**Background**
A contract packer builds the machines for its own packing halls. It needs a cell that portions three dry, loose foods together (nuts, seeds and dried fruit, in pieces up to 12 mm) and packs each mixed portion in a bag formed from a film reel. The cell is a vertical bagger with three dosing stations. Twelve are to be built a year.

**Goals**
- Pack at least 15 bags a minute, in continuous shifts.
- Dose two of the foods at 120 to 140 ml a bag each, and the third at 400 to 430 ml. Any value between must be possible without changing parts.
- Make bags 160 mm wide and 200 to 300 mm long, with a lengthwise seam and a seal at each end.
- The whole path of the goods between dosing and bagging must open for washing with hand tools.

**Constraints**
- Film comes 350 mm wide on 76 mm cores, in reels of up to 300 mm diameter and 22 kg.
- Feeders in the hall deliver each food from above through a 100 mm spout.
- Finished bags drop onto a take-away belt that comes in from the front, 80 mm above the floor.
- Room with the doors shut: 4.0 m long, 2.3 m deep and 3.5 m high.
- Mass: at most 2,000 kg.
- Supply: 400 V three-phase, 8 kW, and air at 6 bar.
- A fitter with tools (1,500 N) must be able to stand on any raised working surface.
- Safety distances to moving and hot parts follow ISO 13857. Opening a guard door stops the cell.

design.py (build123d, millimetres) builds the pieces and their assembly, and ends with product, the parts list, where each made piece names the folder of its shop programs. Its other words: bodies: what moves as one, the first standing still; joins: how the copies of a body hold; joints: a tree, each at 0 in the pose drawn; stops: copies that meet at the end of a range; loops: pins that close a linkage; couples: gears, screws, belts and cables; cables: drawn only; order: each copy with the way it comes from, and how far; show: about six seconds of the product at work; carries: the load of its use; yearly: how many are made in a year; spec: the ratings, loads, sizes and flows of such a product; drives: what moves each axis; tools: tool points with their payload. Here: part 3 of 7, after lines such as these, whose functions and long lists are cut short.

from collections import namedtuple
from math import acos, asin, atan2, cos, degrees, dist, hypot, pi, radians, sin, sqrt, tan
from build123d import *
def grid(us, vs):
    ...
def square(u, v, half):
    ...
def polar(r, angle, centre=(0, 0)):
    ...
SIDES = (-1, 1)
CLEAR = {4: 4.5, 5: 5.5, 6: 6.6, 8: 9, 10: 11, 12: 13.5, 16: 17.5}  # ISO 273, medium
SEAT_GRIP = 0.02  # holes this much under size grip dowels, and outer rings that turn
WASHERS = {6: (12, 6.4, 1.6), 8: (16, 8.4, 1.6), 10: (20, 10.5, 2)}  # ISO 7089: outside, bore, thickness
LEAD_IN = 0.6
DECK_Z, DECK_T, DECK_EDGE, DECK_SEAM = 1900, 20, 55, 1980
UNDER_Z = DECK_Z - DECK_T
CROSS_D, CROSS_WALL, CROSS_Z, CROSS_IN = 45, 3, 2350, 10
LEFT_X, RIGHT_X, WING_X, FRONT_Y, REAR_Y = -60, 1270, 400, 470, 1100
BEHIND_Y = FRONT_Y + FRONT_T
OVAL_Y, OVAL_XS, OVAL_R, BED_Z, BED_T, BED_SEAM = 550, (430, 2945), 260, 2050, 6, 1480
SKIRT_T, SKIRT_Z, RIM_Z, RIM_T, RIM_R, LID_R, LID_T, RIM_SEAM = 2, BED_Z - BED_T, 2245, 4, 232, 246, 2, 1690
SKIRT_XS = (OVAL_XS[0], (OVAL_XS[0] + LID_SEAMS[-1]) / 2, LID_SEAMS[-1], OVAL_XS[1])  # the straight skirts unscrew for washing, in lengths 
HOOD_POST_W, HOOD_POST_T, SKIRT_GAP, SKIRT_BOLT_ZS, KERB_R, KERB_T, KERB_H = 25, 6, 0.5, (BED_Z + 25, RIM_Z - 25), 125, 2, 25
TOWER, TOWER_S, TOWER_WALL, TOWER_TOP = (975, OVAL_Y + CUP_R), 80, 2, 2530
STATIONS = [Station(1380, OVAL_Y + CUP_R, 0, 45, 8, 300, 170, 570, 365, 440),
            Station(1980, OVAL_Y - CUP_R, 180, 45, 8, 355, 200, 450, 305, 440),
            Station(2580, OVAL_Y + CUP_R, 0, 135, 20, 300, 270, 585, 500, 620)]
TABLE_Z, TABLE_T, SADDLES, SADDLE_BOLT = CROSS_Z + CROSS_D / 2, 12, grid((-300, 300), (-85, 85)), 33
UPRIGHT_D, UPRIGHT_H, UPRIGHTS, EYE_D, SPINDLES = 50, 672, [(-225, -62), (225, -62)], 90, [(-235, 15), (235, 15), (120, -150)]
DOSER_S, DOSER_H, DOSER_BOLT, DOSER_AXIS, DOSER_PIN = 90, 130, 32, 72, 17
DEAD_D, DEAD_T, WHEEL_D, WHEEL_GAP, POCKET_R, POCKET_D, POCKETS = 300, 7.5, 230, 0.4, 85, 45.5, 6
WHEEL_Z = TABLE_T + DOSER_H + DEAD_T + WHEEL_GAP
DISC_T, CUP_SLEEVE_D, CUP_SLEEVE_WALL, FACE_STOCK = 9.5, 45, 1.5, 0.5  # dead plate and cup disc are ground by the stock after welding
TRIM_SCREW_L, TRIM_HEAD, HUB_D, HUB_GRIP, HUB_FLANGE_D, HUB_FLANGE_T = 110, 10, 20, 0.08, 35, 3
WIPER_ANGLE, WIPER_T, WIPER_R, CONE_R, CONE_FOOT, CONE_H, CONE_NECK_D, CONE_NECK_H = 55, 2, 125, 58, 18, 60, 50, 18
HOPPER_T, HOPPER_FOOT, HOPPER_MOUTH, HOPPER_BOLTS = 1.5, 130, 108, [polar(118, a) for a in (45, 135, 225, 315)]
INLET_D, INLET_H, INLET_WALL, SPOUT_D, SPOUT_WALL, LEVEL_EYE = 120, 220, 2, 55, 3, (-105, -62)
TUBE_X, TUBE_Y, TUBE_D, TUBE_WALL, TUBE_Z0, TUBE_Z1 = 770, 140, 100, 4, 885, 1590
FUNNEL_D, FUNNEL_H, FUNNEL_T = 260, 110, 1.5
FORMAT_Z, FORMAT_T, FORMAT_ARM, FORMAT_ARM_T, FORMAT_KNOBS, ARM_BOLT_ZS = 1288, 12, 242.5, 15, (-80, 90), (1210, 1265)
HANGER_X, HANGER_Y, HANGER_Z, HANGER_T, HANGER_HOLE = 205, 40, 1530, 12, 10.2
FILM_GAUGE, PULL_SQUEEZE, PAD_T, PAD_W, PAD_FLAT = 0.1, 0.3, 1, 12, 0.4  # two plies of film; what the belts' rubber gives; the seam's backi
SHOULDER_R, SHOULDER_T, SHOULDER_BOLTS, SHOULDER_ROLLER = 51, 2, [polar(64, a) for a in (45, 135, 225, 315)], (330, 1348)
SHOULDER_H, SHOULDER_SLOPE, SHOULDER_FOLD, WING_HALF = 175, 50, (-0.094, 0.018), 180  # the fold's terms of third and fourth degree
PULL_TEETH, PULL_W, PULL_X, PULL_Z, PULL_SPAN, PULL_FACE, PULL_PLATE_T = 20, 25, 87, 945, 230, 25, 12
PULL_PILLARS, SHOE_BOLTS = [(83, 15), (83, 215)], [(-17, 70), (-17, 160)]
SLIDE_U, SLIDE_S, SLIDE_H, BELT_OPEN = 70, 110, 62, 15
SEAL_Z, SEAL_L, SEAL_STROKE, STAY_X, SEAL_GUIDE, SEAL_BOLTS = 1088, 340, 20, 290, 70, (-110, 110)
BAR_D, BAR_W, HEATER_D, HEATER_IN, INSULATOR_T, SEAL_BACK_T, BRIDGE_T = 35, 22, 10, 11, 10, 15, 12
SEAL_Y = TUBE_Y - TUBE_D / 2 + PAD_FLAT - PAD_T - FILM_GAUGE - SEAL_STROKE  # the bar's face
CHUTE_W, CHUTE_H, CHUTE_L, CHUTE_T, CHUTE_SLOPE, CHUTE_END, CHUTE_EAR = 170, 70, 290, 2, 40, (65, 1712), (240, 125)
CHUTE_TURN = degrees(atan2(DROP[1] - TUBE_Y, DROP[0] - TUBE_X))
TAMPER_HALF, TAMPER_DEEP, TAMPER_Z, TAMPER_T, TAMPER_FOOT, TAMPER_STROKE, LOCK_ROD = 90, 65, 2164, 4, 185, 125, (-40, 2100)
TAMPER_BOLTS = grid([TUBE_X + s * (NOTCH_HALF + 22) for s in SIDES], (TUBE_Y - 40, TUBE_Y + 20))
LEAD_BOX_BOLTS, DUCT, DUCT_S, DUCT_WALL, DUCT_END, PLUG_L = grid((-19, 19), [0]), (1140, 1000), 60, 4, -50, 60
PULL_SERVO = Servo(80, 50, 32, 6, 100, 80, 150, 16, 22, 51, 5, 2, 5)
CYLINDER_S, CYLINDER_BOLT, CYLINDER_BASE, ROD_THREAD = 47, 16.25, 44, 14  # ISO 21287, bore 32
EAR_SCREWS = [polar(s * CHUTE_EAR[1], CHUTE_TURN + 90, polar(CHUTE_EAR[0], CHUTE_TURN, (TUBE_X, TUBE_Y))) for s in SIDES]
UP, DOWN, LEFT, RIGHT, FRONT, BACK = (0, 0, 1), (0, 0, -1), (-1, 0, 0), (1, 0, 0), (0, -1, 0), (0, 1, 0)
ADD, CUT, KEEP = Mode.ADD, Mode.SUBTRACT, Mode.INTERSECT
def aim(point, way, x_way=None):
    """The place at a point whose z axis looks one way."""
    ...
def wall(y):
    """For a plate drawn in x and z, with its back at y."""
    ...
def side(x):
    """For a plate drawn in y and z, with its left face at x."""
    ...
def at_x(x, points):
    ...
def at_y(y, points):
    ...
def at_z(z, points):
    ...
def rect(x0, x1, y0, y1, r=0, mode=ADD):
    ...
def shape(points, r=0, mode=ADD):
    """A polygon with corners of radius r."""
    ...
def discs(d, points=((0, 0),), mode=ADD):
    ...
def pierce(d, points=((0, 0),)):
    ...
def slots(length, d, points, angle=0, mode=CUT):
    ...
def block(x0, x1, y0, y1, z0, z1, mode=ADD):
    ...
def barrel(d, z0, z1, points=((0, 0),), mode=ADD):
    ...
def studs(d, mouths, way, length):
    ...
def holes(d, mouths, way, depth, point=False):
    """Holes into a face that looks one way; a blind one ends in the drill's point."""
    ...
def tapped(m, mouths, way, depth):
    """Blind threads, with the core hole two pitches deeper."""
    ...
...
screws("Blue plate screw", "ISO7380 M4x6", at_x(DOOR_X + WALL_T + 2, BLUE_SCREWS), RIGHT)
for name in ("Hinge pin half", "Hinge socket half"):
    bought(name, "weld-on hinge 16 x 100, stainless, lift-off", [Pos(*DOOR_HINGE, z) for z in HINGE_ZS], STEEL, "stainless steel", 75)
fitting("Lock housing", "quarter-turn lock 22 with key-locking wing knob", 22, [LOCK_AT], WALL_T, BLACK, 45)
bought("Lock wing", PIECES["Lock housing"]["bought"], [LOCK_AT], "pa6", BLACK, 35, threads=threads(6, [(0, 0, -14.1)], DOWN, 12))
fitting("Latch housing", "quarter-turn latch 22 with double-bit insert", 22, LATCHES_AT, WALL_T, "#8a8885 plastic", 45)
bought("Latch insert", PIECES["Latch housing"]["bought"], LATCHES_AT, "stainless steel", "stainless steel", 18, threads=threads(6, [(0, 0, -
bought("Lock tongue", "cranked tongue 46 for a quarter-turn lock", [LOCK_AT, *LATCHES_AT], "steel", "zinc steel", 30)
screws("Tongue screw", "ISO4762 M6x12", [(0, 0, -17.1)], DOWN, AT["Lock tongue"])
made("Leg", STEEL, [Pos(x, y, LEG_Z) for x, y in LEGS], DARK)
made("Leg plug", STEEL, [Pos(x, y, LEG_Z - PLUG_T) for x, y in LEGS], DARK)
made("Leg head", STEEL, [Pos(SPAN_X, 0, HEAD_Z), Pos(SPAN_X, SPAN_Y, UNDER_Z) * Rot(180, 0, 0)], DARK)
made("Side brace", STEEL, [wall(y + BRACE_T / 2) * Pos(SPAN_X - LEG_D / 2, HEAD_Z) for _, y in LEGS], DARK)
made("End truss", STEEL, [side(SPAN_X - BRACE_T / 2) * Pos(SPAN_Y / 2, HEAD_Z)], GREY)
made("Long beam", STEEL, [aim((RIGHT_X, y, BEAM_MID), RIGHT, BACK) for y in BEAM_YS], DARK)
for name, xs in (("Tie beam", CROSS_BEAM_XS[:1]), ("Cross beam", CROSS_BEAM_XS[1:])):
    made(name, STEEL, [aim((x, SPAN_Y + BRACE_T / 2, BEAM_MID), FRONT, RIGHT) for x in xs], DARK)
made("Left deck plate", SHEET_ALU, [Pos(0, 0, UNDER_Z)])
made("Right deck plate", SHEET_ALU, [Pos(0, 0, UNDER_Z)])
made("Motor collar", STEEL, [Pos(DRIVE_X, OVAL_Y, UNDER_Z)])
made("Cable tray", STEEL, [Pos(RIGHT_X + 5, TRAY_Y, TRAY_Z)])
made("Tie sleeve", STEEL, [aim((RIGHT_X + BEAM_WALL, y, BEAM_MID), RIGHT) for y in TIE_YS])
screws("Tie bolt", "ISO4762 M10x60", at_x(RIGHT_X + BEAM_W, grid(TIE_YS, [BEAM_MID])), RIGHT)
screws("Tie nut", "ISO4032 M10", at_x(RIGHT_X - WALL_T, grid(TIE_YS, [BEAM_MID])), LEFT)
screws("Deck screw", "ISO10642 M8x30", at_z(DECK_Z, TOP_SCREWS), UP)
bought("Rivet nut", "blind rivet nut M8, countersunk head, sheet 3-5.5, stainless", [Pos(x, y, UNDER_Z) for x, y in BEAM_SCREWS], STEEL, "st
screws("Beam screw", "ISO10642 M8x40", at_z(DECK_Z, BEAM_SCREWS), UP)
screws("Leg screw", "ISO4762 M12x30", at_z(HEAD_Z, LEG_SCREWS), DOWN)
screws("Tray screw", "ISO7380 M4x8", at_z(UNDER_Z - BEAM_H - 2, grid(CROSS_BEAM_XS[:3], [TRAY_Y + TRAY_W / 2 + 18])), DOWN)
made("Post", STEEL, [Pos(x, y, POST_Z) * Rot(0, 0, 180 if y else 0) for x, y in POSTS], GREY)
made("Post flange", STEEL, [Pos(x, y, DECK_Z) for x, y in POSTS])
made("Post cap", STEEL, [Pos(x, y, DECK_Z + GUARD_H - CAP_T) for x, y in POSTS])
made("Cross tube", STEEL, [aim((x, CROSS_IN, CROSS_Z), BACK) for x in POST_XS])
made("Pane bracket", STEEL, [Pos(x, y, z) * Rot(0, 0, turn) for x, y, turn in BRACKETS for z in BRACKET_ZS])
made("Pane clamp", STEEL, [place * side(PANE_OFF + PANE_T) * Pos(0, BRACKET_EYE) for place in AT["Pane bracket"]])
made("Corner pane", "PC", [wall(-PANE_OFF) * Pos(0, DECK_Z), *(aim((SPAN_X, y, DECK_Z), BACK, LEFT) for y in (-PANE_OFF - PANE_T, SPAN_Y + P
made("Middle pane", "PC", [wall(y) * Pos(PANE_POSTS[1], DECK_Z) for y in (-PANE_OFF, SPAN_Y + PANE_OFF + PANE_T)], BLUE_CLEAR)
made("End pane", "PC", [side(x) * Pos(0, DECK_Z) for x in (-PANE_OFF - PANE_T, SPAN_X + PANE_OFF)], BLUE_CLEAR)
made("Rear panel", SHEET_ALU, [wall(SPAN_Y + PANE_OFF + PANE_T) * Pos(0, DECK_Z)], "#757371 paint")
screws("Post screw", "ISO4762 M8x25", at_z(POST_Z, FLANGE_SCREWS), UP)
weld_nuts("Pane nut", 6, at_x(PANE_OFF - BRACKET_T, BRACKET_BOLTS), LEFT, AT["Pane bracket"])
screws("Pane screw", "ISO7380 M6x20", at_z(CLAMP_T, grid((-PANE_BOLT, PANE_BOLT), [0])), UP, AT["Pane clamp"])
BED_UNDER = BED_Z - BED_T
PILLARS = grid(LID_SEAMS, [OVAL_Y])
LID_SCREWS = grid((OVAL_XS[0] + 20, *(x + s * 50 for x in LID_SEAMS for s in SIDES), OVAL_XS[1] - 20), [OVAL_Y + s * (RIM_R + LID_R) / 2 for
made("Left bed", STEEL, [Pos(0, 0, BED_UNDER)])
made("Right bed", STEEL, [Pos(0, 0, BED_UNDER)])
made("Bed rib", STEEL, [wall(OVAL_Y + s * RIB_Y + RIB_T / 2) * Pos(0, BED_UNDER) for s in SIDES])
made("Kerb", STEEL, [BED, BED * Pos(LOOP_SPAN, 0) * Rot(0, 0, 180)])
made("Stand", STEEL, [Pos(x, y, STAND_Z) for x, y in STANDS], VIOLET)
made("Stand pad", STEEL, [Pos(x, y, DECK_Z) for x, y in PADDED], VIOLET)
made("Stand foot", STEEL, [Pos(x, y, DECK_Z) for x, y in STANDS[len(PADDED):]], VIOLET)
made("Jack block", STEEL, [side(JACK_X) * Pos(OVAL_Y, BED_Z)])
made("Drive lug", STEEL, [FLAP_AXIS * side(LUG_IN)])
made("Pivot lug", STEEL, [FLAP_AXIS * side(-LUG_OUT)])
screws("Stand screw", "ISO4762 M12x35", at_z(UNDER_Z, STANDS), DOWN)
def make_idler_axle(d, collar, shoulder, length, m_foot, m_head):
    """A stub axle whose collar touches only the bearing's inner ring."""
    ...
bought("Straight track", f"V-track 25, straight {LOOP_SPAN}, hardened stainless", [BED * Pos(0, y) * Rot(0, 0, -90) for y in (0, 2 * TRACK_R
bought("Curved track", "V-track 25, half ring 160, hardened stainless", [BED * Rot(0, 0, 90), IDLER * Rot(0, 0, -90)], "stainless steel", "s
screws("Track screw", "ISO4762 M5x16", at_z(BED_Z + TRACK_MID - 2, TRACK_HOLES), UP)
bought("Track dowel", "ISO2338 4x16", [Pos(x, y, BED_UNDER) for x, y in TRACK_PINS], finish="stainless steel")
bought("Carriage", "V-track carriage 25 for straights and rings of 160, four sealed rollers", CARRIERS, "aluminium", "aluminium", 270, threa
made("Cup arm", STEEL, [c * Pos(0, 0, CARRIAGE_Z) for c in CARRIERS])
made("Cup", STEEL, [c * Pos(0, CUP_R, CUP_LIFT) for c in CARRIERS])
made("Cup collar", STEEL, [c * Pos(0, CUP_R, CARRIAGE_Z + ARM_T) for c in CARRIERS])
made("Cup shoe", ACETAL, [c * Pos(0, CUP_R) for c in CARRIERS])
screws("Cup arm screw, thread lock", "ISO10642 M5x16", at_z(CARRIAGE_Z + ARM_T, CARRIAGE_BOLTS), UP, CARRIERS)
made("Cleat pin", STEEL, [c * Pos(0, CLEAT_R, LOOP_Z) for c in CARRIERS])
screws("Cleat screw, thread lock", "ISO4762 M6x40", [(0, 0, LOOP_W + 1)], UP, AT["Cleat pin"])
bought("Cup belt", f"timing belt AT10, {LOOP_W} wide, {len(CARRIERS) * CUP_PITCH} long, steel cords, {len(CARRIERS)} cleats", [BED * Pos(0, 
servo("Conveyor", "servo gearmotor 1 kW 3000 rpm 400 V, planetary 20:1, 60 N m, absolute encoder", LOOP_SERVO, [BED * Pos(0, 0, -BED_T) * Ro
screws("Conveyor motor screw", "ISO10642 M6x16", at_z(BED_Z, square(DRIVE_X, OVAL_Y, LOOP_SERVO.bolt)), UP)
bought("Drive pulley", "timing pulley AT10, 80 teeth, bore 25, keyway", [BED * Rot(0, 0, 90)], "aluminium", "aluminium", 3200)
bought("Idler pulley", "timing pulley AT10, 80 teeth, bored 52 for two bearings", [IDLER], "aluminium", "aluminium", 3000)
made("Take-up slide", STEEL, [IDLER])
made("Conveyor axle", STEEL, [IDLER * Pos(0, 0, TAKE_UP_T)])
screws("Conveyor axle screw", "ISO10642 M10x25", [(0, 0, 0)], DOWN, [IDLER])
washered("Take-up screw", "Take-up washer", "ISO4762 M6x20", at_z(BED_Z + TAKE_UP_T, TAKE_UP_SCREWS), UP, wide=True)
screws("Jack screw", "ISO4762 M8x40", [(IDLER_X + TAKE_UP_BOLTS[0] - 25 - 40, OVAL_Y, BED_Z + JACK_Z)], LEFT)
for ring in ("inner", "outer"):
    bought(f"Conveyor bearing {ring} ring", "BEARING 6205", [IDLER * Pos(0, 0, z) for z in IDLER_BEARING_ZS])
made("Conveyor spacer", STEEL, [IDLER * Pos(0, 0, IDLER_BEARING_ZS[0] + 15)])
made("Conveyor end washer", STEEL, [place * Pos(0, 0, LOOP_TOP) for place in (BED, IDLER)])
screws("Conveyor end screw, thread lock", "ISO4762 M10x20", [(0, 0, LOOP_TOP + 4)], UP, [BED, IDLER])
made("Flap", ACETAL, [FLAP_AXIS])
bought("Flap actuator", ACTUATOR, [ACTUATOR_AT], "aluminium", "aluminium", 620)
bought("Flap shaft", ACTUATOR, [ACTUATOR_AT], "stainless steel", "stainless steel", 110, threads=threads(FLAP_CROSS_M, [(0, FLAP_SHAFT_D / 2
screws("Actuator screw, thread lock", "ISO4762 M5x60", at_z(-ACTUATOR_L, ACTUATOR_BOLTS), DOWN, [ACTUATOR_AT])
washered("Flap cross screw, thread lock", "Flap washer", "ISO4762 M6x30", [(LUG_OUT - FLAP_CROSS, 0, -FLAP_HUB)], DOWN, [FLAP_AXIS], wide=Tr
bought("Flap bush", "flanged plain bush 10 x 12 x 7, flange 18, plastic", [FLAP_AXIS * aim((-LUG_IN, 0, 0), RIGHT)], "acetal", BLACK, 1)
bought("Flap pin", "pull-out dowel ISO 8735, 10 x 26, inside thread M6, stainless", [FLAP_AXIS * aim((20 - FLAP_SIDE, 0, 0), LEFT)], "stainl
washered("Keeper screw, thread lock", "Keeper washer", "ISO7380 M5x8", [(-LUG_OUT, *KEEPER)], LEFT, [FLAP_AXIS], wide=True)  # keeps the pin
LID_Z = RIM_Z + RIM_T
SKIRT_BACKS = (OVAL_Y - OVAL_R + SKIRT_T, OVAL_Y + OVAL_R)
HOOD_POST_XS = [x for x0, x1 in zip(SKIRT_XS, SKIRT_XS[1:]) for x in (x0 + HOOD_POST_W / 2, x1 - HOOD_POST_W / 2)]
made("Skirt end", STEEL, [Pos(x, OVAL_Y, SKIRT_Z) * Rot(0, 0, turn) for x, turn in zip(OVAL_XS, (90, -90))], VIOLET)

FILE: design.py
made("Long skirt", STEEL, [wall(y) * Pos(x, 0) for y in SKIRT_BACKS for x in SKIRT_XS[:2]], VIOLET)
made("Short skirt", STEEL, [wall(y) * Pos(SKIRT_XS[2], 0) for y in SKIRT_BACKS], VIOLET)
made("Hood post", STEEL, [wall(y) * Pos(x, 0) for x in HOOD_POST_XS for y in (SKIRT_BACKS[0] + HOOD_POST_T, SKIRT_BACKS[1] - SKIRT_T)], VIOLET)
for s in SIDES:
    screws("Skirt screw", "ISO7380 M6x8", at_y(OVAL_Y + s * OVAL_R, grid(HOOD_POST_XS, SKIRT_BOLT_ZS)), (0, s, 0))
for name in ("Left hood rim", "Right hood rim"):
    made(name, STEEL, [Pos(0, 0, RIM_Z)], VIOLET)
for name in ("Left lid", "Tower lid", "Middle lid", "Right lid"):
    made(name, STEEL, [Pos(0, 0, LID_Z)], VIOLET)
made("Hood pillar", ALU, [Pos(x, y, BED_Z) for x, y in PILLARS])
screws("Pillar foot screw", "ISO4762 M8x20", at_z(BED_UNDER, PILLARS), DOWN)
screws("Hood screw", "ISO7380 M8x20", at_z(LID_Z, PILLARS), UP)
screws("Lid screw", "ISO7380 M4x6", at_z(LID_Z + LID_T, LID_SCREWS), UP)
made("Sensor tower", STEEL, [Pos(*TOWER, LID_Z + LID_T)], VIOLET)
made("Tower cap", STEEL, [Pos(*TOWER, TOWER_TOP)], VIOLET)
sensors("Cup home sensor", "laser distance sensor", 18, [Pos(*TOWER, TOWER_TOP + 4)])


# ---------------------------------------------------------------- Three rotary dosers
# Six telescoping cups turn between a dead plate and the hopper's floor; the one at +x empties down the spout.
# A hollow screw sets the cup disc over the wheel: 52 to 77 ml a cup on the low dosers, 173 to 237 on the high one, 3 ml a turn.
# Its hexagon head stands free over the spreader cone, where a socket reaches it through the inlet tube; the knurled cone is its lock nut.
# A self-locking nut clamps screw and wheel hub to the output flange, steel on steel.
# Two brushes strike the cups off; what stands proud of them passes under the wiper plate.

TABLES = [Pos(s.x, s.y, TABLE_Z) * Rot(0, 0, s.turn) for s in STATIONS]
HOPPER_FLOORS = [t * Pos(0, 0, WHEEL_Z + s.wheel + WHEEL_GAP) for t, s in zip(TABLES, STATIONS)]
BRIDGES = [t * Pos(0, 0, s.bridge) for t, s in zip(TABLES, STATIONS)]
SADDLE_SCREWS = [(x + s * SADDLE_BOLT, y) for x, y in SADDLES for s in SIDES]
DOSER_SCREWS = square(0, 0, DOSER_BOLT)
SPOUT_Z = LID_Z + LID_T + 6 - TABLE_Z  # clear of the lids, which slide out under the spouts
DRIVE_PINS = grid((-DOSER_PIN, DOSER_PIN), [0])
KNOB_STUD = 30
POCKET_PLACES = [polar(POCKET_R, 360 / POCKETS * k) for k in range(POCKETS)]
DISCS = [t * Pos(0, 0, WHEEL_Z + s.wheel - DISC_T) for t, s in zip(TABLES, STATIONS)]
WIPER_Z = TABLE_T + HOPPER_T
BRUSH_ANGLES, BRUSH_BOLTS = (5 - WIPER_ANGLE, WIPER_ANGLE - 5), (72, 98)


def spindle_ear():
    x, y = SPINDLES[2]
    rect(x - 20, x + 20, y - 20, UPRIGHTS[0][1], 10)


def make_station_table():
    with BuildPart() as p:
        with BuildSketch():
            rect(-350, 350, -115, 115, 12)
            spindle_ear()
            pierce(CLEAR[6], SADDLE_SCREWS + DOSER_SCREWS)
            pierce(CLEAR[12], UPRIGHTS)
            pierce(SPOUT_D + 3, [(POCKET_R, 0)])
        extrude(amount=TABLE_T)
    return p.part


def make_saddle():
    """Draws the table down on a cross tube, which lies at the origin."""
    top = CROSS_D / 2 - 1.5
    with BuildPart() as p:
        with BuildSketch():
            rect(-45, 45, -36, top, 4)
            pierce(CROSS_D)
            rect(-CROSS_D / 2, CROSS_D / 2, 0, top, mode=CUT)
        extrude(amount=20)
        tapped(6, [(s * SADDLE_BOLT, top, 10) for s in SIDES], BACK, 15)
    return p.part


def make_upright():
    return pillar(UPRIGHT_D, UPRIGHT_H, 12, 0)


def make_doser_gearmotor():
    """A right-angle gearbox that stands on z = 0, with its motor toward -y."""
    with BuildPart() as p:
        with BuildSketch():
            RectangleRounded(DOSER_S, DOSER_S, 6)
        extrude(amount=DOSER_H)
        for y, d, length in ((DOSER_S / 2, 76, 50), (95, 92, 20), (115, 84, 150), (265, 92, 12), (277, 78, 45)):
            studs(d, [(0, -y, DOSER_AXIS)], FRONT, length)
        studs(22, [(-30, -300, DOSER_AXIS)], LEFT, 22)  # hybrid socket
        holes(6, at_z(DOSER_H, DOSER_SCREWS), UP, 14)
        holes(6, at_z(0, DOSER_SCREWS), DOWN, 14)
        holes(50.1, [(0, 0, DOSER_H)], UP, 40)
    return p.part


def make_doser_output():
    top = WHEEL_Z - TABLE_T
    with BuildPart() as p:
        barrel(50, DOSER_H - 39.9, top)
        barrel(5.9, top, top + 10, DRIVE_PINS)
        holes(8, [(0, 0, top)], UP, 22)
    return p.part


def make_dead_plate():
    with BuildPart() as p:
        with BuildSketch():
            discs(DEAD_D)
            pierce(52)
            pierce(POCKET_D + 2.5, [(POCKET_R, 0)])
        extrude(amount=DEAD_T)
        sunk(6, at_z(DEAD_T, DOSER_SCREWS), UP, DEAD_T)
    return p.part


def make_spout():
    return tube(SPOUT_D, SPOUT_WALL, TABLE_T + DOSER_H - SPOUT_Z)


def wheel_height(station):
    return station.wheel - station.trim - DISC_T - HUB_FLANGE_T


def make_dosing_wheel(station):
    high = wheel_height(station)
    with BuildPart() as p:
        barrel(WHEEL_D, 0, high)
        chamfer(p.edges().filter_by(GeomType.CIRCLE), 1)
        holes(POCKET_D, at_z(high, POCKET_PLACES), UP, high)
        holes(HUB_D, [(0, 0, high)], UP, high)
        holes(6, at_z(0, DRIVE_PINS), DOWN, 14, point=True)
    return p.part

def make_wheel_hub(station):
    """Pressed through the wheel, so that the acetal bears none of the clamp's force."""
    high, r, rim, bore = wheel_height(station), (HUB_D + HUB_GRIP) / 2, HUB_FLANGE_D / 2, CLEAR[8] / 2
    top = high + HUB_FLANGE_T
    with BuildPart() as p:
        revolve(turned([(bore, 0), (r - LEAD_IN, 0), (r, 2 * LEAD_IN), (r, high), (rim, high), (rim, top), (bore, top)]), Axis.Z)
    return p.part


def make_cup_disc():
    with BuildPart() as p:
        with BuildSketch():
            discs(WHEEL_D)
            pierce(CUP_SLEEVE_D + 0.2, POCKET_PLACES)
            pierce(16)
        extrude(amount=DISC_T)
    return p.part


def sleeve_length(station):
    """It still reaches 7 into the wheel at twice the drawn gap."""
    return DISC_T + 2 * station.trim + 10


def make_cup_sleeve(station):
    return tube(CUP_SLEEVE_D, CUP_SLEEVE_WALL, sleeve_length(station))


def make_trim_screw():
    with BuildPart() as p:
        barrel(16, 0, TRIM_SCREW_L)
        with BuildSketch(Plane.XY.offset(TRIM_SCREW_L)):
            RegularPolygon(12, 6, major_radius=False)
        extrude(amount=TRIM_HEAD)
        barrel(CLEAR[8], 0, TRIM_SCREW_L + TRIM_HEAD, mode=CUT)
    return p.part


def make_wheel_nut():
    """ISO 7040, M8."""
    with BuildPart() as p:
        add(make_nut(8))
        barrel(12.5, 6.8, 9.5)
        barrel(8, 0, 9.5, mode=CUT)
    return p.part


def make_wiper_plate():
    """Roofs the cups over the spout."""
    with BuildPart() as p:
        with BuildSketch():
            discs(2 * WIPER_R)
            shape([(0, 0), polar(200, WIPER_ANGLE), (200, 0), polar(200, -WIPER_ANGLE)], mode=KEEP)
            pierce(2 * CONE_R + 1)
            pierce(CLEAR[5], [q for q in HOPPER_BOLTS if q[0] > 0])
            pierce(CLEAR[4], [polar(r, a) for a in BRUSH_ANGLES for r in BRUSH_BOLTS])
        extrude(amount=WIPER_T)
    return p.part


def make_brush():
    """Its back hangs from z = 0; the bristles are drawn as a strip"""
    with BuildPart() as p:
        block(CONE_R + 1, HOPPER_MOUTH - 1, -4, 4, -6, 0)
        block(CONE_R + 1, HOPPER_MOUTH - 1, -2, 2, 0.1 - WIPER_Z - WHEEL_GAP, -6)
        holes(4, at_z(0, grid(BRUSH_BOLTS, [0])), UP, 5)
    return p.part


def make_spreader_cone():
    """Sheds the goods on to the cups. Run down by its knurled neck, it locks the trim screw's thread and squares the cup disc; the goods' drag tightens it."""
    neck, knee = CONE_NECK_D / 2, CONE_H - CONE_NECK_H
    with BuildPart() as p:
        revolve(turned([(0, 0), (CONE_R, 0), (CONE_R, CONE_FOOT), (neck, knee), (neck, CONE_H - 1), (neck - 1, CONE_H), (0, CONE_H)]), Axis.Z)
        holes(16, [(0, 0, CONE_H)], UP, CONE_H)
        holes(20, [(0, 0, 0)], DOWN, CONE_H - 32)
    return p.part


def upright_eyes():
    discs(EYE_D, UPRIGHTS)
    rect(UPRIGHTS[0][0], UPRIGHTS[1][0], UPRIGHTS[0][1] - EYE_D / 2, UPRIGHTS[0][1] + EYE_D / 2)


def knob_threads():
    for s, (x, y) in zip(SIDES, UPRIGHTS):
        holes(8, [(x + s * EYE_D / 2, y, TABLE_T / 2)], (s, 0, 0), EYE_D / 2)


def make_hopper_floor():
    """Its rim laps over the cup disc."""
    with BuildPart() as p:
        with BuildSketch():
            discs(DEAD_D + 10)
            upright_eyes()
            rect(SPINDLES[0][0] - 20, SPINDLES[1][0] + 20, UPRIGHTS[0][1], SPINDLES[0][1] + 20, 10)
            spindle_ear()
            pierce(2 * HOPPER_MOUTH)
            pierce(UPRIGHT_D + 0.4, UPRIGHTS)
            pierce(12, SPINDLES)
            pierce(5, HOPPER_BOLTS)
        extrude(amount=TABLE_T)
        knob_threads()
    return p.part


def cone_wall(mouth, foot, rim, high, t):
    """The half section of a spun cone with a flat lip: radii of its hole, and inside at its foot and rim."""
    return Plane.XZ * bent([(mouth, t / 2), (foot + t / 2, t / 2), (rim + t / 2, high)], t, 2 * t)


def make_hopper(station):
    with BuildPart() as p:
        revolve(cone_wall(HOPPER_MOUTH, HOPPER_FOOT, station.rim_d / 2 - HOPPER_T, station.hopper, HOPPER_T), Axis.Z)
        holes(CLEAR[5], at_z(HOPPER_T, HOPPER_BOLTS), UP, HOPPER_T)
    return p.part


def make_inlet_bridge():
    with BuildPart() as p:
        with BuildSketch():
            upright_eyes()
            discs(INLET_D + 36)
            pierce(UPRIGHT_D + 0.4, UPRIGHTS)
            pierce(INLET_D + 0.4)
            pierce(18, [LEVEL_EYE])
        extrude(amount=TABLE_T)
        knob_threads()
        holes(8, [(0, INLET_D / 2 + 18, TABLE_T / 2)], BACK, 30)
    return p.part


def make_inlet_tube():
    return tube(INLET_D, INLET_WALL, INLET_H)


DOSER = "right-angle servo gearmotor 400 W 3000 rpm 400 V, 40:1, 45 N m, absolute encoder, flange output with two dowels"
made("Station table", ALU, TABLES)
made("Saddle", ALU, [t * wall(y + 10) * Pos(x, -CROSS_D / 2) for t in TABLES for x, y in SADDLES], "dark grey paint")
screws("Saddle screw", "ISO4762 M6x25", at_z(TABLE_T, SADDLE_SCREWS), UP, TABLES)
made("Upright", ALU, [t * Pos(x, y, TABLE_T) for t in TABLES for x, y in UPRIGHTS])
screws("Upright screw", "ISO4762 M12x35", at_z(0, UPRIGHTS), DOWN, TABLES)
bought("Doser gearmotor", DOSER, [t * Pos(0, 0, TABLE_T) for t in TABLES], "aluminium", "black paint", 6000,
       threads=threads(6, at_z(DOSER_H, DOSER_SCREWS), UP, 14) + threads(6, at_z(0, DOSER_SCREWS), DOWN, 14))
bought("Doser output", DOSER, AT["Doser gearmotor"], "steel", "steel", 700, threads=threads(8, [(0, 0, WHEEL_Z - TABLE_T)], UP, 22))
screws("Doser motor screw", "ISO4762 M6x25", at_z(0, DOSER_SCREWS), DOWN, TABLES)
made("Dead plate", STEEL, [t * Pos(0, 0, TABLE_T + DOSER_H) for t in TABLES])
screws("Dead plate screw", "ISO10642 M6x16", at_z(DEAD_T, DOSER_SCREWS), UP, AT["Dead plate"])
made("Spout", STEEL, [t * Pos(POCKET_R, 0, SPOUT_Z) for t in TABLES])
made("Low dosing wheel", ACETAL, [t * Pos(0, 0, WHEEL_Z) for t in TABLES[:2]], BLACK)
made("High dosing wheel", ACETAL, [TABLES[2] * Pos(0, 0, WHEEL_Z)], BLACK)
made("Low wheel hub", STEEL, AT["Low dosing wheel"])
made("High wheel hub", STEEL, AT["High dosing wheel"])
made("Cup disc", STEEL, DISCS)
for name, ks in (("Short cup sleeve", (0, 1)), ("Long cup sleeve", (2,))):
    made(name, STEEL, [DISCS[k] * Pos(x, y, DISC_T - sleeve_length(STATIONS[k])) for k in ks for x, y in POCKET_PLACES])
bought("Trim screw", f"hollow levelling screw M16 x {TRIM_SCREW_L}, bore 9, hexagon head 24, stainless", [disc * Pos(0, 0, -s.trim) for disc, s in zip(DISCS, STATIONS)], STEEL, "stainless steel", 130,
       threads=threads(16, [(0, 0, TRIM_SCREW_L)], UP, TRIM_SCREW_L, male=True))
made("Spreader cone", ALU, [disc * Pos(0, 0, DISC_T) for disc in DISCS])
for name, length, tables in (("Low wheel rod, thread lock", 180, TABLES[:2]), ("High wheel rod, thread lock", 260, TABLES[2:])):
    screws(name, f"ROD M8x{length}", [(0, 0, WHEEL_Z - 21 + length)], UP, tables)
screws("Wheel washer", "ISO7089 M8", [(0, 0, TRIM_SCREW_L + TRIM_HEAD)], UP, AT["Trim screw"])
bought("Wheel nut", "self-locking hexagon nut ISO 7040 M8, stainless", [place * Pos(0, 0, WASHERS[8][2]) for place in AT["Wheel washer"]], STEEL, "stainless steel", 6, threads=threads(8, [(0, 0, 0)], DOWN, 9.5))
made("Hopper floor", ALU, HOPPER_FLOORS)
HOPPERS = ("Low hopper", "Wide hopper", "High hopper")
for name, floor in zip(HOPPERS, HOPPER_FLOORS):
    made(name, STEEL, [floor * Pos(0, 0, TABLE_T)])
made("Wiper plate", STEEL, [floor * Pos(0, 0, WIPER_Z) for floor in HOPPER_FLOORS])
bought("Brush", "strip brush 48 x 14, food-grade nylon, its back tapped M4", [plate * Rot(0, 0, a) for plate in AT["Wiper plate"] for a in BRUSH_ANGLES], "pa6", "blue plastic", 4,
       threads=threads(4, at_z(0, grid(BRUSH_BOLTS, [0])), UP, 5))
screws("Brush screw, thread lock", "ISO7380 M4x6", at_z(WIPER_T, grid(BRUSH_BOLTS, [0])), UP, AT["Brush"])
screws("Hopper screw", "ISO7380 M5x12", [(x, y, WIPER_Z + WIPER_T * (x > 0)) for x, y in HOPPER_BOLTS], UP, HOPPER_FLOORS)
made("Inlet bridge", ALU, BRIDGES)
made("Inlet tube", STEEL, [t * Pos(0, 0, s.inlet) for t, s in zip(TABLES, STATIONS)])
sensors("Level sensor", "ultrasonic level sensor", 18, [b * Pos(*LEVEL_EYE, TABLE_T) for b in BRIDGES])
knobs("Station knob", 8, KNOB_STUD, [plate * aim((x + s * (UPRIGHT_D / 2 + KNOB_STUD), y, TABLE_T / 2), (s, 0, 0)) for plate in HOPPER_FLOORS + BRIDGES for s, (x, y) in zip(SIDES, UPRIGHTS)])
knobs("Inlet knob", 8, KNOB_STUD, [b * aim((0, INLET_D / 2 + KNOB_STUD, TABLE_T / 2), BACK) for b in BRIDGES])
# Three jack spindles stand on the table round the hopper floor's centre of mass; they level it and set its gap over the cup disc.
screws("Short spindle", f"ROD M12x{STATIONS[0].spindle}", at_z(TABLE_T + STATIONS[0].spindle, SPINDLES), UP, TABLES[:2])
screws("Long spindle", f"ROD M12x{STATIONS[2].spindle}", at_z(TABLE_T + STATIONS[2].spindle, SPINDLES), UP, TABLES[2:])
screws("Spindle nut", "ISO4032 M12", at_z(TABLE_T, SPINDLES), UP, HOPPER_FLOORS)
knobs("Spindle knob", 12, 0, [rod * Pos(0, 0, -14) for rod in AT["Short spindle"] + AT["Long spindle"]])


# ---------------------------------------------------------------- Chute and tamper
# The tamper is a poker: it clears the funnel's throat, where the goods bridge, and doesn't reach the bag.

TUBE = Pos(TUBE_X, TUBE_Y)
CHUTE_PLANE = TUBE * Rot(0, 0, CHUTE_TURN)
TAMPER_TOP = TAMPER_Z + 6
TAMPER_ROD_L, SLEEVE_D, SLEEVE_WALL, SLEEVE_L = 420, 16, 3, 150
COVER_PLAY = 1  # room for the cover's bends and the powder coats


def make_chute():
    half = (CHUTE_W - CHUTE_T) / 2
    with BuildPart() as p:
        extrude(Plane.YZ * bent([(-half, CHUTE_H), (-half, CHUTE_T / 2), (half, CHUTE_T / 2), (half, CHUTE_H)], CHUTE_T, 2), CHUTE_L, RIGHT)
    return p.part


def make_chute_ear():
    with BuildPart() as p:
        with BuildSketch():
            rect(-22, 22, CHUTE_W / 2 - CHUTE_EAR[1], 15)
            pierce(CLEAR[8])
        extrude(amount=4)
    return p.part


def make_tamper_cheek(right):
    """An angle whose foot goes under the deck; x outward from the cheek's inner face."""
    s, mid = (1 if right else -1), TAMPER_T / 2
    with BuildPart() as p:
        extrude(Plane.XZ * bent([(s * mid, TAMPER_Z - UNDER_Z), (s * mid, -mid), (s * TAMPER_FOOT, -mid)], TAMPER_T, 5), TAMPER_DEEP, both=True)
        holes(CLEAR[8], [(x - TUBE_X - s * TAMPER_HALF, y - TUBE_Y, 0) for x, y in TAMPER_BOLTS if s * (x - TUBE_X) > 0], UP, TAMPER_T)
        holes(CLEAR[8], [(s * TAMPER_T, LOCK_ROD[0], LOCK_ROD[1] - UNDER_Z)], (s, 0, 0), TAMPER_T)
    return p.part


def cylinder_face():
    pierce(16)
    pierce(CLEAR[6], square(0, 0, CYLINDER_BOLT))


def make_tamper_top():
    with BuildPart() as p:
        with BuildSketch():
            rect(-TAMPER_HALF - TAMPER_T, TAMPER_HALF + TAMPER_T, -TAMPER_DEEP, TAMPER_DEEP)
            cylinder_face()
        extrude(amount=TAMPER_TOP - TAMPER_Z)
    return p.part


def make_tamper_cover():
    """The lock rod's nut clamps its right leg to the cheek; its left leg rides on the sleeve."""
    half, front = TAMPER_HALF + TAMPER_T + 1, -TAMPER_DEEP - 3.2
    with BuildPart() as p:
        extrude(bent([(-half - COVER_PLAY, -10), (-half - COVER_PLAY, front), (half, front), (half, -10)], 2, 2), TAMPER_TOP - DECK_Z, UP)
        holes(CLEAR[8], [(half + 1, LOCK_ROD[0], LOCK_ROD[1] - DECK_Z)], RIGHT, 2)
        holes(SLEEVE_D + 1, [(-half - COVER_PLAY - 1, LOCK_ROD[0], LOCK_ROD[1] - DECK_Z)], LEFT, 2)
    return p.part


def make_lock_sleeve():
    return tube(SLEEVE_D, SLEEVE_WALL, SLEEVE_L)


def make_tamper_rod():
    return pillar(16, TAMPER_ROD_L, 8, 8)


def make_tamper_head():
    with BuildPart() as p:
        revolve(turned([(9, 0), (17, 0), (20, 3), (20, 20), (9, 30), (CLEAR[8] / 2, 30), (CLEAR[8] / 2, 10), (9, 10)]), Axis.Z)
    return p.part


made("Chute", STEEL, [CHUTE_PLANE * Pos(CHUTE_END[0], 0, CHUTE_END[1]) * Rot(0, -CHUTE_SLOPE, 0)])
made("Chute ear", STEEL, [CHUTE_PLANE * Pos(CHUTE_EAR[0], s * CHUTE_EAR[1], DECK_Z) * Rot(0, 0, 90 - 90 * s) for s in SIDES])
screws("Chute screw", "ISO4762 M8x20", at_z(DECK_Z + 4, EAR_SCREWS), UP)
made("Left tamper cheek", STEEL, [TUBE * Pos(-TAMPER_HALF, 0, UNDER_Z)], DARK)
made("Right tamper cheek", STEEL, [TUBE * Pos(TAMPER_HALF, 0, UNDER_Z)], DARK)
made("Tamper top", STEEL, [TUBE * Pos(0, 0, TAMPER_Z)])
made("Tamper cover", STEEL, [TUBE * Pos(0, 0, DECK_Z)], DARK)
screws("Tamper foot screw", "ISO4762 M8x20", at_z(UNDER_Z - TAMPER_T, TAMPER_BOLTS), DOWN)
LOCK_ROD_AT = TUBE * aim((-TAMPER_HALF - TAMPER_T, *LOCK_ROD), LEFT)
made("Lock sleeve", STEEL, [LOCK_ROD_AT])
screws("Lock rod", "ROD M8x365", [(0, 0, SLEEVE_L + 12)], UP, [LOCK_ROD_AT])
screws("Lock nut", "ISO4032 M8", [(TAMPER_HALF + TAMPER_T + 2, *LOCK_ROD)], RIGHT, [TUBE])
knobs("Lock knob", 8, 0, [LOCK_ROD_AT * Pos(0, 0, SLEEVE_L)])
TAMPER_AT = TUBE * aim((0, 0, TAMPER_TOP), DOWN, BACK)
cylinder("Tamper", TAMPER_STROKE, 7, TAMPER_AT)
screws("Tamper cylinder screw", "ISO4762 M6x16", at_z(TAMPER_TOP - TAMPER_Z, square(0, 0, CYLINDER_BOLT)), UP, [TAMPER_AT])
screws("Tamper stud, thread lock", "ISO4026 M8x30", [(0, 0, 7 - ROD_THREAD + 30)], UP, [TAMPER_AT])
made("Tamper rod", STEEL, [TAMPER_AT * Pos(0, 0, 7)])
made("Tamper head", ACETAL, [TUBE * Pos(0, 0, TAMPER_TOP - 7 - TAMPER_ROD_L - 30)])
washered("Tamper head screw, thread lock", "Tamper washer", "ISO4762 M8x35", [(0, 0, 10)], DOWN, AT["Tamper head"])


# ---------------------------------------------------------------- Forming set
# The tube hangs from a thick plate on four posts, so that the sealer's push doesn't swing it against the collar.
# The film runs from the roller up the shoulder's flat tail and its two wings, and folds over one curved edge into the collar.
# Wings and collar unroll to the same flat web, so all its lanes are equally long.

FORMAT_TOP = FORMAT_Z + FORMAT_T
HANGERS = grid((-HANGER_X, HANGER_X), (-HANGER_Y, HANGER_Y))
FOOT_T, FIN_ANGLE, FIN_X, SLIT_W = 6, -35, -8, 3  # the fin rises left of the sealing bar and is laid over under it
FIN_WAY = polar(9, FIN_ANGLE, (FIN_X, -SHOULDER_R))
PAD_L = SEAL_L + 10
FORMAT_CLAMPS = grid((-FORMAT_ARM, FORMAT_ARM), FORMAT_KNOBS)


def make_filling_tube():
    """A flat on its front carries the seam's backing."""
    with BuildPart() as p:
        add(tube(TUBE_D, TUBE_WALL, TUBE_Z1 - TUBE_Z0))
        block(-PAD_W, PAD_W, -TUBE_D, PAD_FLAT - TUBE_D / 2, SEAL_Z - TUBE_Z0 - PAD_L / 2, SEAL_Z - TUBE_Z0 + PAD_L / 2, CUT)
    return p.part


def make_backing_tape():
    """Gives under the sealing bar's whole nose, and keeps its heat in the film."""
    with BuildPart() as p:
        block(-PAD_W / 2, PAD_W / 2, PAD_FLAT - PAD_T - TUBE_D / 2, PAD_FLAT - TUBE_D / 2, 1 - PAD_L / 2, PAD_L / 2 - 1)
    return p.part


def make_funnel():
    with BuildPart() as p:
        revolve(cone_wall(TUBE_D / 2 - TUBE_WALL, TUBE_D / 2 + 3, FUNNEL_D / 2 - FUNNEL_T, FUNNEL_H, FUNNEL_T), Axis.Z)
    return p.part


def make_tube_plate():
    x, y = HANGER_X + 25, HANGER_Y + 25
    with BuildPart() as p:
        with BuildSketch():
            shape([(-x, -y), (0, -85), (x, -y), (x, y), (0, 85), (-x, y)], 15)
            pierce(TUBE_D + 0.3)
            pierce(HANGER_HOLE, HANGERS)
        extrude(amount=HANGER_T)
    return p.part


def make_hanger_post():
    return pillar(30, HANGER_Z - FORMAT_TOP, 10, 10)


def make_format_plate():
    with BuildPart() as p:
        with BuildSketch():
            rect(-FORMAT_ARM - 20, FORMAT_ARM + 20, -105, 115, 10)
            pierce(2 * SHOULDER_R + 1)
            slots(18, FORMAT_T, [FIN_WAY], FIN_ANGLE)
            pierce(CLEAR[8], FORMAT_CLAMPS)
            pierce(HANGER_HOLE, HANGERS)
            pierce(CLEAR[5], SHOULDER_BOLTS)
        extrude(amount=FORMAT_T)
    return p.part


def fold(a):
    """The forming edge, a radians round the collar from its back."""
    drop = a**2 / 2 / tan(radians(45 + SHOULDER_SLOPE / 2)) - SHOULDER_FOLD[0] * a**3 - SHOULDER_FOLD[1] * a**4
    return Vector(SHOULDER_R * sin(a), SHOULDER_R * cos(a), SHOULDER_H - SHOULDER_R * drop)


def ruling(a, step=0.01):
    """The wing's straight line from the fold to the web's edge; the wing is the collar mirrored in the plane in which the fold curves."""

    def normal(b):
        mirror_, out = (fold(b) - fold(b - step)).cross(fold(b + step) - fold(b)).normalized(), Vector(sin(b), cos(b), 0)
        return mirror_ * 2 * out.dot(mirror_) - out

    line, edge = normal(a - step).cross(normal(a + step)).normalized(), (fold(a + step) - fold(a - step)).normalized()
    line *= 1 if line.dot(Vector(sin(a), cos(a), 0)) > 0 else -1
    return line * (WING_HALF - SHOULDER_R * a) / cos(asin(edge.Z) + radians(line.get_angle(edge)))


def wing_section(a):
    """Upright through a ruling; it thickens toward the collar."""
    start, line, down = fold(a), ruling(a), Vector(DOWN)
    root, knee = start - line.normalized() * 2, start + line.normalized() * 12
    return Face(Wire.make_polygon([root, start + line, start + line + down * 3, knee + down * 3, root + down * 18]))


def make_forming_shoulder():
    """Its dimples are left off"""
    tail, wall_r = fold(0) + ruling(0), SHOULDER_R + SHOULDER_T
    above = lambda a: Face(Wire.make_polygon([(r * sin(a), r * cos(a), z) for r, z in ((45, fold(abs(a)).Z - 9), (60, fold(abs(a)).Z - 9), (60, 200), (45, 200))]))
    with BuildPart() as wings:
        loft([wing_section(0.2 * k) for k in range(15)])
        block(-10, 0.5, 0, 2 * SHOULDER_R, 0, 200, CUT)
        mirror(about=Plane.YZ)
    with BuildPart() as p:
        barrel(2 * wall_r, 0, SHOULDER_H)
        barrel(2 * SHOULDER_R, 0, SHOULDER_H, mode=CUT)
        loft([above(0.39 * k) for k in range(-8, 9)], mode=CUT)
        block(-3, 3, -wall_r, 0, fold(pi).Z - 10, SHOULDER_H, CUT)
        barrel(150, 0, FOOT_T)
        add(wings.part)
        extrude(Pos(0, 0, -0.2) * Face(Wire.make_polygon([fold(0), *((s * (tail.X + 2), tail.Y, tail.Z) for s in SIDES)])), 2.6, DOWN)
        barrel(2 * SHOULDER_R, 0, 200, mode=CUT)
        block(FIN_X - SLIT_W / 2, FIN_X + SLIT_W / 2, -wall_r - 1, 0, 0, 200, CUT)
        with BuildSketch():
            slots(18, FOOT_T, [FIN_WAY], FIN_ANGLE, ADD)
        extrude(amount=FOOT_T, mode=CUT)
        holes(5, at_z(0, SHOULDER_BOLTS), DOWN, FOOT_T)
    return p.part

def make_format_arm():
    """Drawn in y and z from the front plate and the format plate's underside; its ear carries the shoulder roller."""
    front, roller = TUBE_Y - 105 - FRONT_Y, (SHOULDER_ROLLER[0] - FRONT_Y, SHOULDER_ROLLER[1] - FORMAT_Z)
    with BuildPart() as p:
        with BuildSketch():
            shape([(0, -100), (0, 20), (roller[0] + 25, roller[1] + 22), (roller[0] - 25, roller[1] + 22), (roller[0] - 60, 0), (front, 0), (front, -35), (-100, -100)], 3)
            pierce(CLEAR[8], [roller])
        extrude(amount=FORMAT_ARM_T)
        tapped(8, [(0, z - FORMAT_Z, FORMAT_ARM_T / 2) for z in ARM_BOLT_ZS], RIGHT, 20)
        tapped(8, [(TUBE_Y + y - FRONT_Y, 0, FORMAT_ARM_T / 2) for y in FORMAT_KNOBS], BACK, 16)
    return p.part


made("Filling tube", STEEL, [TUBE * Pos(0, 0, TUBE_Z0)])
bought("Backing tape", f"self-adhesive silicone strip {PAD_T} x {PAD_W} with a PTFE face, 260 C", [TUBE * Pos(0, 0, SEAL_Z)], "silicone", "#c8401e rubber", 7)
made("Funnel", STEEL, [TUBE * Pos(0, 0, TUBE_Z1)])
made("Tube plate", STEEL, [TUBE * Pos(0, 0, HANGER_Z)])
made("Hanger post", ALU, [TUBE * Pos(x, y, FORMAT_TOP) for x, y in HANGERS])
screws("Hanger top screw", "ISO4762 M10x30", at_z(HANGER_Z + HANGER_T, HANGERS), UP, [TUBE])
screws("Hanger foot screw", "ISO4762 M10x30", at_z(FORMAT_Z, HANGERS), DOWN, [TUBE])
made("Format plate", ALU, [TUBE * Pos(0, 0, FORMAT_Z)])
bought("Forming shoulder", "forming shoulder for bags 160 wide from a web of 350, fin seam, dimpled stainless sheet", [TUBE * Pos(0, 0, FORMAT_TOP)], STEEL, "stainless steel", 2300,
       threads=threads(5, at_z(0, SHOULDER_BOLTS), DOWN, FOOT_T))
screws("Shoulder screw", "ISO4762 M5x18", at_z(FORMAT_Z, SHOULDER_BOLTS), DOWN, [TUBE])
made("Format arm", ALU, [side(TUBE_X + s * FORMAT_ARM - FORMAT_ARM_T / 2) * Pos(FRONT_Y, FORMAT_Z) for s in SIDES])
screws("Format arm screw", "ISO4762 M8x25", at_y(BEHIND_Y, ARM_SCREWS), BACK)
knobs("Format knob", 8, 25, [TUBE * Pos(x, y, FORMAT_TOP) for x, y in FORMAT_CLAMPS])


# ---------------------------------------------------------------- Two pull belts
# Each unit is drawn about its drive pulley on the back of its carrier plate, with y up and z toward the viewer.
# An air slide presses it on the tube with 147 N, follows its wear to the limit of 2, and draws it 15 away for threading.

PULL_BACK = TUBE_Y + PULL_FACE + PULL_PLATE_T
PULLS = [wall(PULL_BACK) * Pos(TUBE_X + s * PULL_X, PULL_Z) for s in SIDES]
PULL_MID = PULL_FACE + PULL_PLATE_T
PULL_TOP = PULL_SERVO.tip + 1
PULL_BEARING_ZS = (PULL_SERVO.shoulder, PULL_TOP - 9)
PULL_IDLERS = [place * Pos(0, PULL_SPAN) for place in PULLS]
SLIDES = [place * Pos(s * SLIDE_U, PULL_SPAN / 2, -SLIDE_H) * Rot(0, 0, 90 - 90 * s) for place, s in zip(PULLS, SIDES)]  # each on its bracket, with x outward
SLIDE_BODY_H, SLIDE_FEET, SLIDE_BOLTS, SLIDE_PORTS = 42, square(0, 0, 35), grid((-20, 20), (-40, 40)), grid((-30, 30), [20])
BRACKET_Y = PULL_BACK + SLIDE_H


def make_belt_carrier():
    """The idler's slot tightens the belt."""
    with BuildPart() as p:
        with BuildSketch():
            rect(-41, 45, -45, PULL_SPAN + 30, 6)
            rect(0, SLIDE_U + 35, (PULL_SPAN - SLIDE_S) / 2, (PULL_SPAN + SLIDE_S) / 2, 6)
            pierce(PULL_SERVO.pilot + 0.3)
            pierce(CLEAR[6], square(0, 0, PULL_SERVO.bolt) + [(SLIDE_U + u, PULL_SPAN / 2 + v) for u, v in SLIDE_BOLTS])
            slots(12, CLEAR[8], [(0, PULL_SPAN)], 90)
            pierce(6, SHOE_BOLTS)
        extrude(amount=PULL_PLATE_T)
    return p.part


def make_slide_bracket():
    """About the slide's middle; it leaves the motor room to draw back."""
    eyes = [(u - SLIDE_U, v - PULL_SPAN / 2) for u, v in PULL_PILLARS]
    with BuildPart() as p:
        with BuildSketch():
            RectangleRounded(SLIDE_S, SLIDE_S, 6)
            rect(eyes[0][0] - 20, eyes[0][0] + 20, eyes[0][1] - 20, eyes[1][1] + 20, 6)
            pierce(CLEAR[10], eyes)
            pierce(CLEAR[8], SLIDE_FEET)
        extrude(amount=-PULL_PLATE_T)
    return p.part


def make_slide_body():
    """Two bores and a ball guide along x; its ports look outward."""
    half = SLIDE_S / 2
    with BuildPart() as p:
        block(-half, half, -half, half, 0, SLIDE_BODY_H)
        block(-half, half, -15, 15, SLIDE_BODY_H, SLIDE_BODY_H + 8)
        studs(12, at_x(half, SLIDE_PORTS), RIGHT, 12)
        holes(8, at_z(0, SLIDE_FEET), DOWN, 16)
    return p.part


def make_slide_table():
    """Its piston rods are left off"""
    half = SLIDE_S / 2
    with BuildPart() as p:
        block(-half, half - BELT_OPEN, -half, half, SLIDE_BODY_H + 1, SLIDE_H)
        block(-half, half, -15.03, 15.03, SLIDE_BODY_H, SLIDE_BODY_H + 8.03, CUT)
        holes(6, at_z(SLIDE_H, SLIDE_BOLTS), UP, 14)
    return p.part


def make_belt_pillar():
    return pillar(35, FRONT_Y - BRACKET_Y - PULL_PLATE_T, 10, 10)


def make_belt_shoe():
    """Backs the run that lies on the tube."""
    half = land(PULL_TEETH) - 2.45 + SHOE_BOLTS[0][0]
    with BuildPart() as p:
        block(-half, half, -65, 65, 0, PULL_TOP - PULL_PLATE_T - 2)
        holes(CLEAR[6], [(0, v - PULL_SPAN / 2, 0) for _, v in SHOE_BOLTS], DOWN, PULL_TOP)
    return p.part


def make_pull_belt():
    with BuildPart() as p:
        with BuildSketch():
            slots(PULL_SPAN, 2 * (PULL_X - TUBE_D / 2 + PULL_SQUEEZE), [(PULL_SPAN / 2, 0)], mode=ADD)
            shape(belt_teeth(PULL_TEETH, PULL_SPAN, 5.3), mode=CUT)
        extrude(amount=PULL_W / 2, both=True)
    return p.part


def make_pull_pulley(driven):
    low = PULL_SERVO.shoulder
    with BuildPart() as p:
        extrude(Plane.XY.offset(low) * pulley_teeth(PULL_TEETH, 5.3), PULL_TOP - low)
        for z in (low, PULL_TOP - 1.5):
            barrel(68, z, z + 1.5)
        if driven:
            keyed_bore(PULL_SERVO, low, PULL_TOP)
        else:
            barrel(28, low, PULL_TOP, mode=CUT)
            for z in PULL_BEARING_ZS:
                barrel(32 - SEAT_GRIP, z, z + 9, mode=CUT)
            lead_in(32, [(0, 0, low)], DOWN)
            lead_in(32, [(0, 0, PULL_TOP)], UP)
    return p.part


def make_pull_axle():
    return make_idler_axle(15, 20, PULL_SERVO.shoulder - PULL_PLATE_T, PULL_SERVO.tip - PULL_PLATE_T, 8, PULL_SERVO.end)


def make_pull_spacer():
    return washer(20, 15.25, PULL_BEARING_ZS[1] - PULL_BEARING_ZS[0] - 9)


def make_pull_end_washer():
    return washer(20, CLEAR[PULL_SERVO.end], 3)


made("Belt carrier", ALU, [PULLS[0] * Pos(0, 0, PULL_PLATE_T) * Rot(0, 180, 0), PULLS[1]])
made("Belt pillar", ALU, [aim((x, FRONT_Y, z), FRONT) for x, z in PILLAR_SCREWS])
screws("Pillar rear screw", "ISO4762 M10x30", at_y(BEHIND_Y, PILLAR_SCREWS + STAY_SCREWS), BACK)
made("Slide bracket", ALU, SLIDES)
washered("Bracket screw", "Bracket washer", "ISO4762 M10x30", at_y(BRACKET_Y, PILLAR_SCREWS), FRONT)
SLIDE = "guided air cylinder with slide table, two bores of 25, stroke 20, ball guide, with a regulator set to 1.5 bar and two reed switches"
bought("Slide body", SLIDE, SLIDES, "aluminium", "aluminium", 1300, threads=threads(8, at_z(0, SLIDE_FEET), DOWN, 16))
bought("Slide table", SLIDE, SLIDES, "aluminium", "aluminium", 600, threads=threads(6, at_z(SLIDE_H, SLIDE_BOLTS), UP, 14))
screws("Slide screw", "ISO4762 M8x25", at_z(-PULL_PLATE_T, SLIDE_FEET), DOWN, SLIDES)
screws("Carrier screw", "ISO4762 M6x25", at_z(SLIDE_H + PULL_PLATE_T, SLIDE_BOLTS), UP, SLIDES)
servo("Pull", "servo gearmotor 750 W 3000 rpm 400 V, planetary 10:1, 22 N m, absolute encoder", PULL_SERVO, [place * Rot(0, 0, -90) for place in PULLS], 5.5)
screws("Pull motor screw", "ISO4762 M6x25", at_z(PULL_PLATE_T, square(0, 0, PULL_SERVO.bolt)), UP, PULLS)
bought("Pull pulley", "timing pulley T10, 20 teeth, 25 mm belt, bore 16, keyway", AT["Pull gearmotor"], "aluminium", "aluminium", 210)
bought("Pull idler", "timing pulley T10, 20 teeth, 25 mm belt, bored 32 for two bearings", PULL_IDLERS, "aluminium", "aluminium", 170)
bought("Pull belt", "timing belt T10, 25 wide, endless, 660 long, 4 mm rubber back", [place * Pos(0, 0, PULL_MID) * Rot(0, 0, 90) for place in PULLS], "rubber", "#c8401e rubber", 150, flexible=True)
made("Pull axle", STEEL, [place * Pos(0, 0, PULL_PLATE_T) for place in PULL_IDLERS])
washered("Pull axle screw", "Pull axle washer", "ISO4762 M8x25", [(0, 0, 0)], DOWN, PULL_IDLERS)
for ring in ("inner", "outer"):
    bought(f"Pull bearing {ring} ring", "BEARING 6002", [place * Pos(0, 0, z) for place in PULL_IDLERS for z in PULL_BEARING_ZS])
made("Pull spacer", STEEL, [place * Pos(0, 0, PULL_BEARING_ZS[0] + 9) for place in PULL_IDLERS])
made("Pull end washer", STEEL, [place * Pos(0, 0, PULL_TOP) for place in PULLS + PULL_IDLERS])
screws("Pull end screw, thread lock", "ISO4762 M5x12", [(0, 0, 3)], UP, AT["Pull end washer"])
made("Belt shoe", ACETAL, [place * Pos(s * SHOE_BOLTS[0][0], PULL_SPAN / 2, PULL_PLATE_T) for place, s in zip(PULLS, SIDES)])
washered("Shoe screw", "Shoe washer", "ISO4762 M6x50", [(0, v - PULL_SPAN / 2, PULL_TOP - PULL_PLATE_T - 2) for _, v in SHOE_BOLTS], UP, AT["Belt shoe"])


# ---------------------------------------------------------------- Lengthwise sealer
# One stroke seals 330 of seam; bags from there to 390 long are drawn in two pulls.
# Two laminate standoffs keep the carrier near 60 C. Its upper guide runs in a round bush, its lower one in a fork that leaves the carrier free to grow.

SEALER = wall(SEAL_Y) * Pos(TUBE_X, SEAL_Z)  # the bar's face, with y up and z away from the tube
SEAL_BACK = BAR_D + INSULATOR_T
SEAL_BRIDGE = SEAL_BACK + SEAL_BACK_T + 3
GUIDES = grid([0], (-SEAL_GUIDE, SEAL_GUIDE))
SEAL_SCREWS = grid([0], SEAL_BOLTS)
HEATER_GRIP, BAR_HEATER_D, BAR_HEATER_L, NOSE_W, NOSE_H = SEAL_L / 2 - 15, 12.5, 130, 10, 3
FORK_HALF, FORK_T, FORK_SLOT, FORK_BOLTS, SEAL_LEAD_BOX = 28, 8, 12.1, grid((-19, 19), [0]), (78, -70)


def make_sealing_bar():
    """Brass, with a narrow nose and a heater in each end."""
    with BuildPart() as p:
        block(-BAR_W / 2, BAR_W / 2, -SEAL_L / 2, SEAL_L / 2, 0, BAR_D)
        for s in SIDES:
            block(s * NOSE_W / 2, s * BAR_W / 2, -SEAL_L / 2, SEAL_L / 2, 0, NOSE_H, CUT)
            holes(BAR_HEATER_D, [(0, s * SEAL_L / 2, HEATER_IN)], (0, s, 0), BAR_HEATER_L + 5)
            holes(4, [(BAR_W / 2, s * HEATER_GRIP, HEATER_IN)], RIGHT, BAR_W / 2)
        tapped(6, at_z(BAR_D, SEAL_SCREWS), UP, 12)
        tapped(6, [(BAR_W / 2, 0, 18)], RIGHT, 12)
    return p.part


def make_bar_insulator():
    return washer(BAR_W - 2, CLEAR[6], INSULATOR_T)


def make_bar_carrier():
    """Its arm carries the lead box."""
    x, y = SEAL_LEAD_BOX
    with BuildPart() as p:
        with BuildSketch():
            rect(-15, 15, SEAL_BOLTS[0] - 20, SEAL_BOLTS[1] + 20, 4)
            rect(0, x + 28, y - 12, y + 12, 4)
            pierce(CLEAR[6], SEAL_SCREWS)
        extrude(amount=SEAL_BACK_T)
        sunk(6, at_z(0, GUIDES), DOWN, SEAL_BACK_T)
        sunk(8, [(0, 0, 0)], DOWN, SEAL_BACK_T)
        tapped(4, [(x + u, y, SEAL_BACK_T) for u, _ in LEAD_BOX_BOLTS], UP, 9)
    return p.part
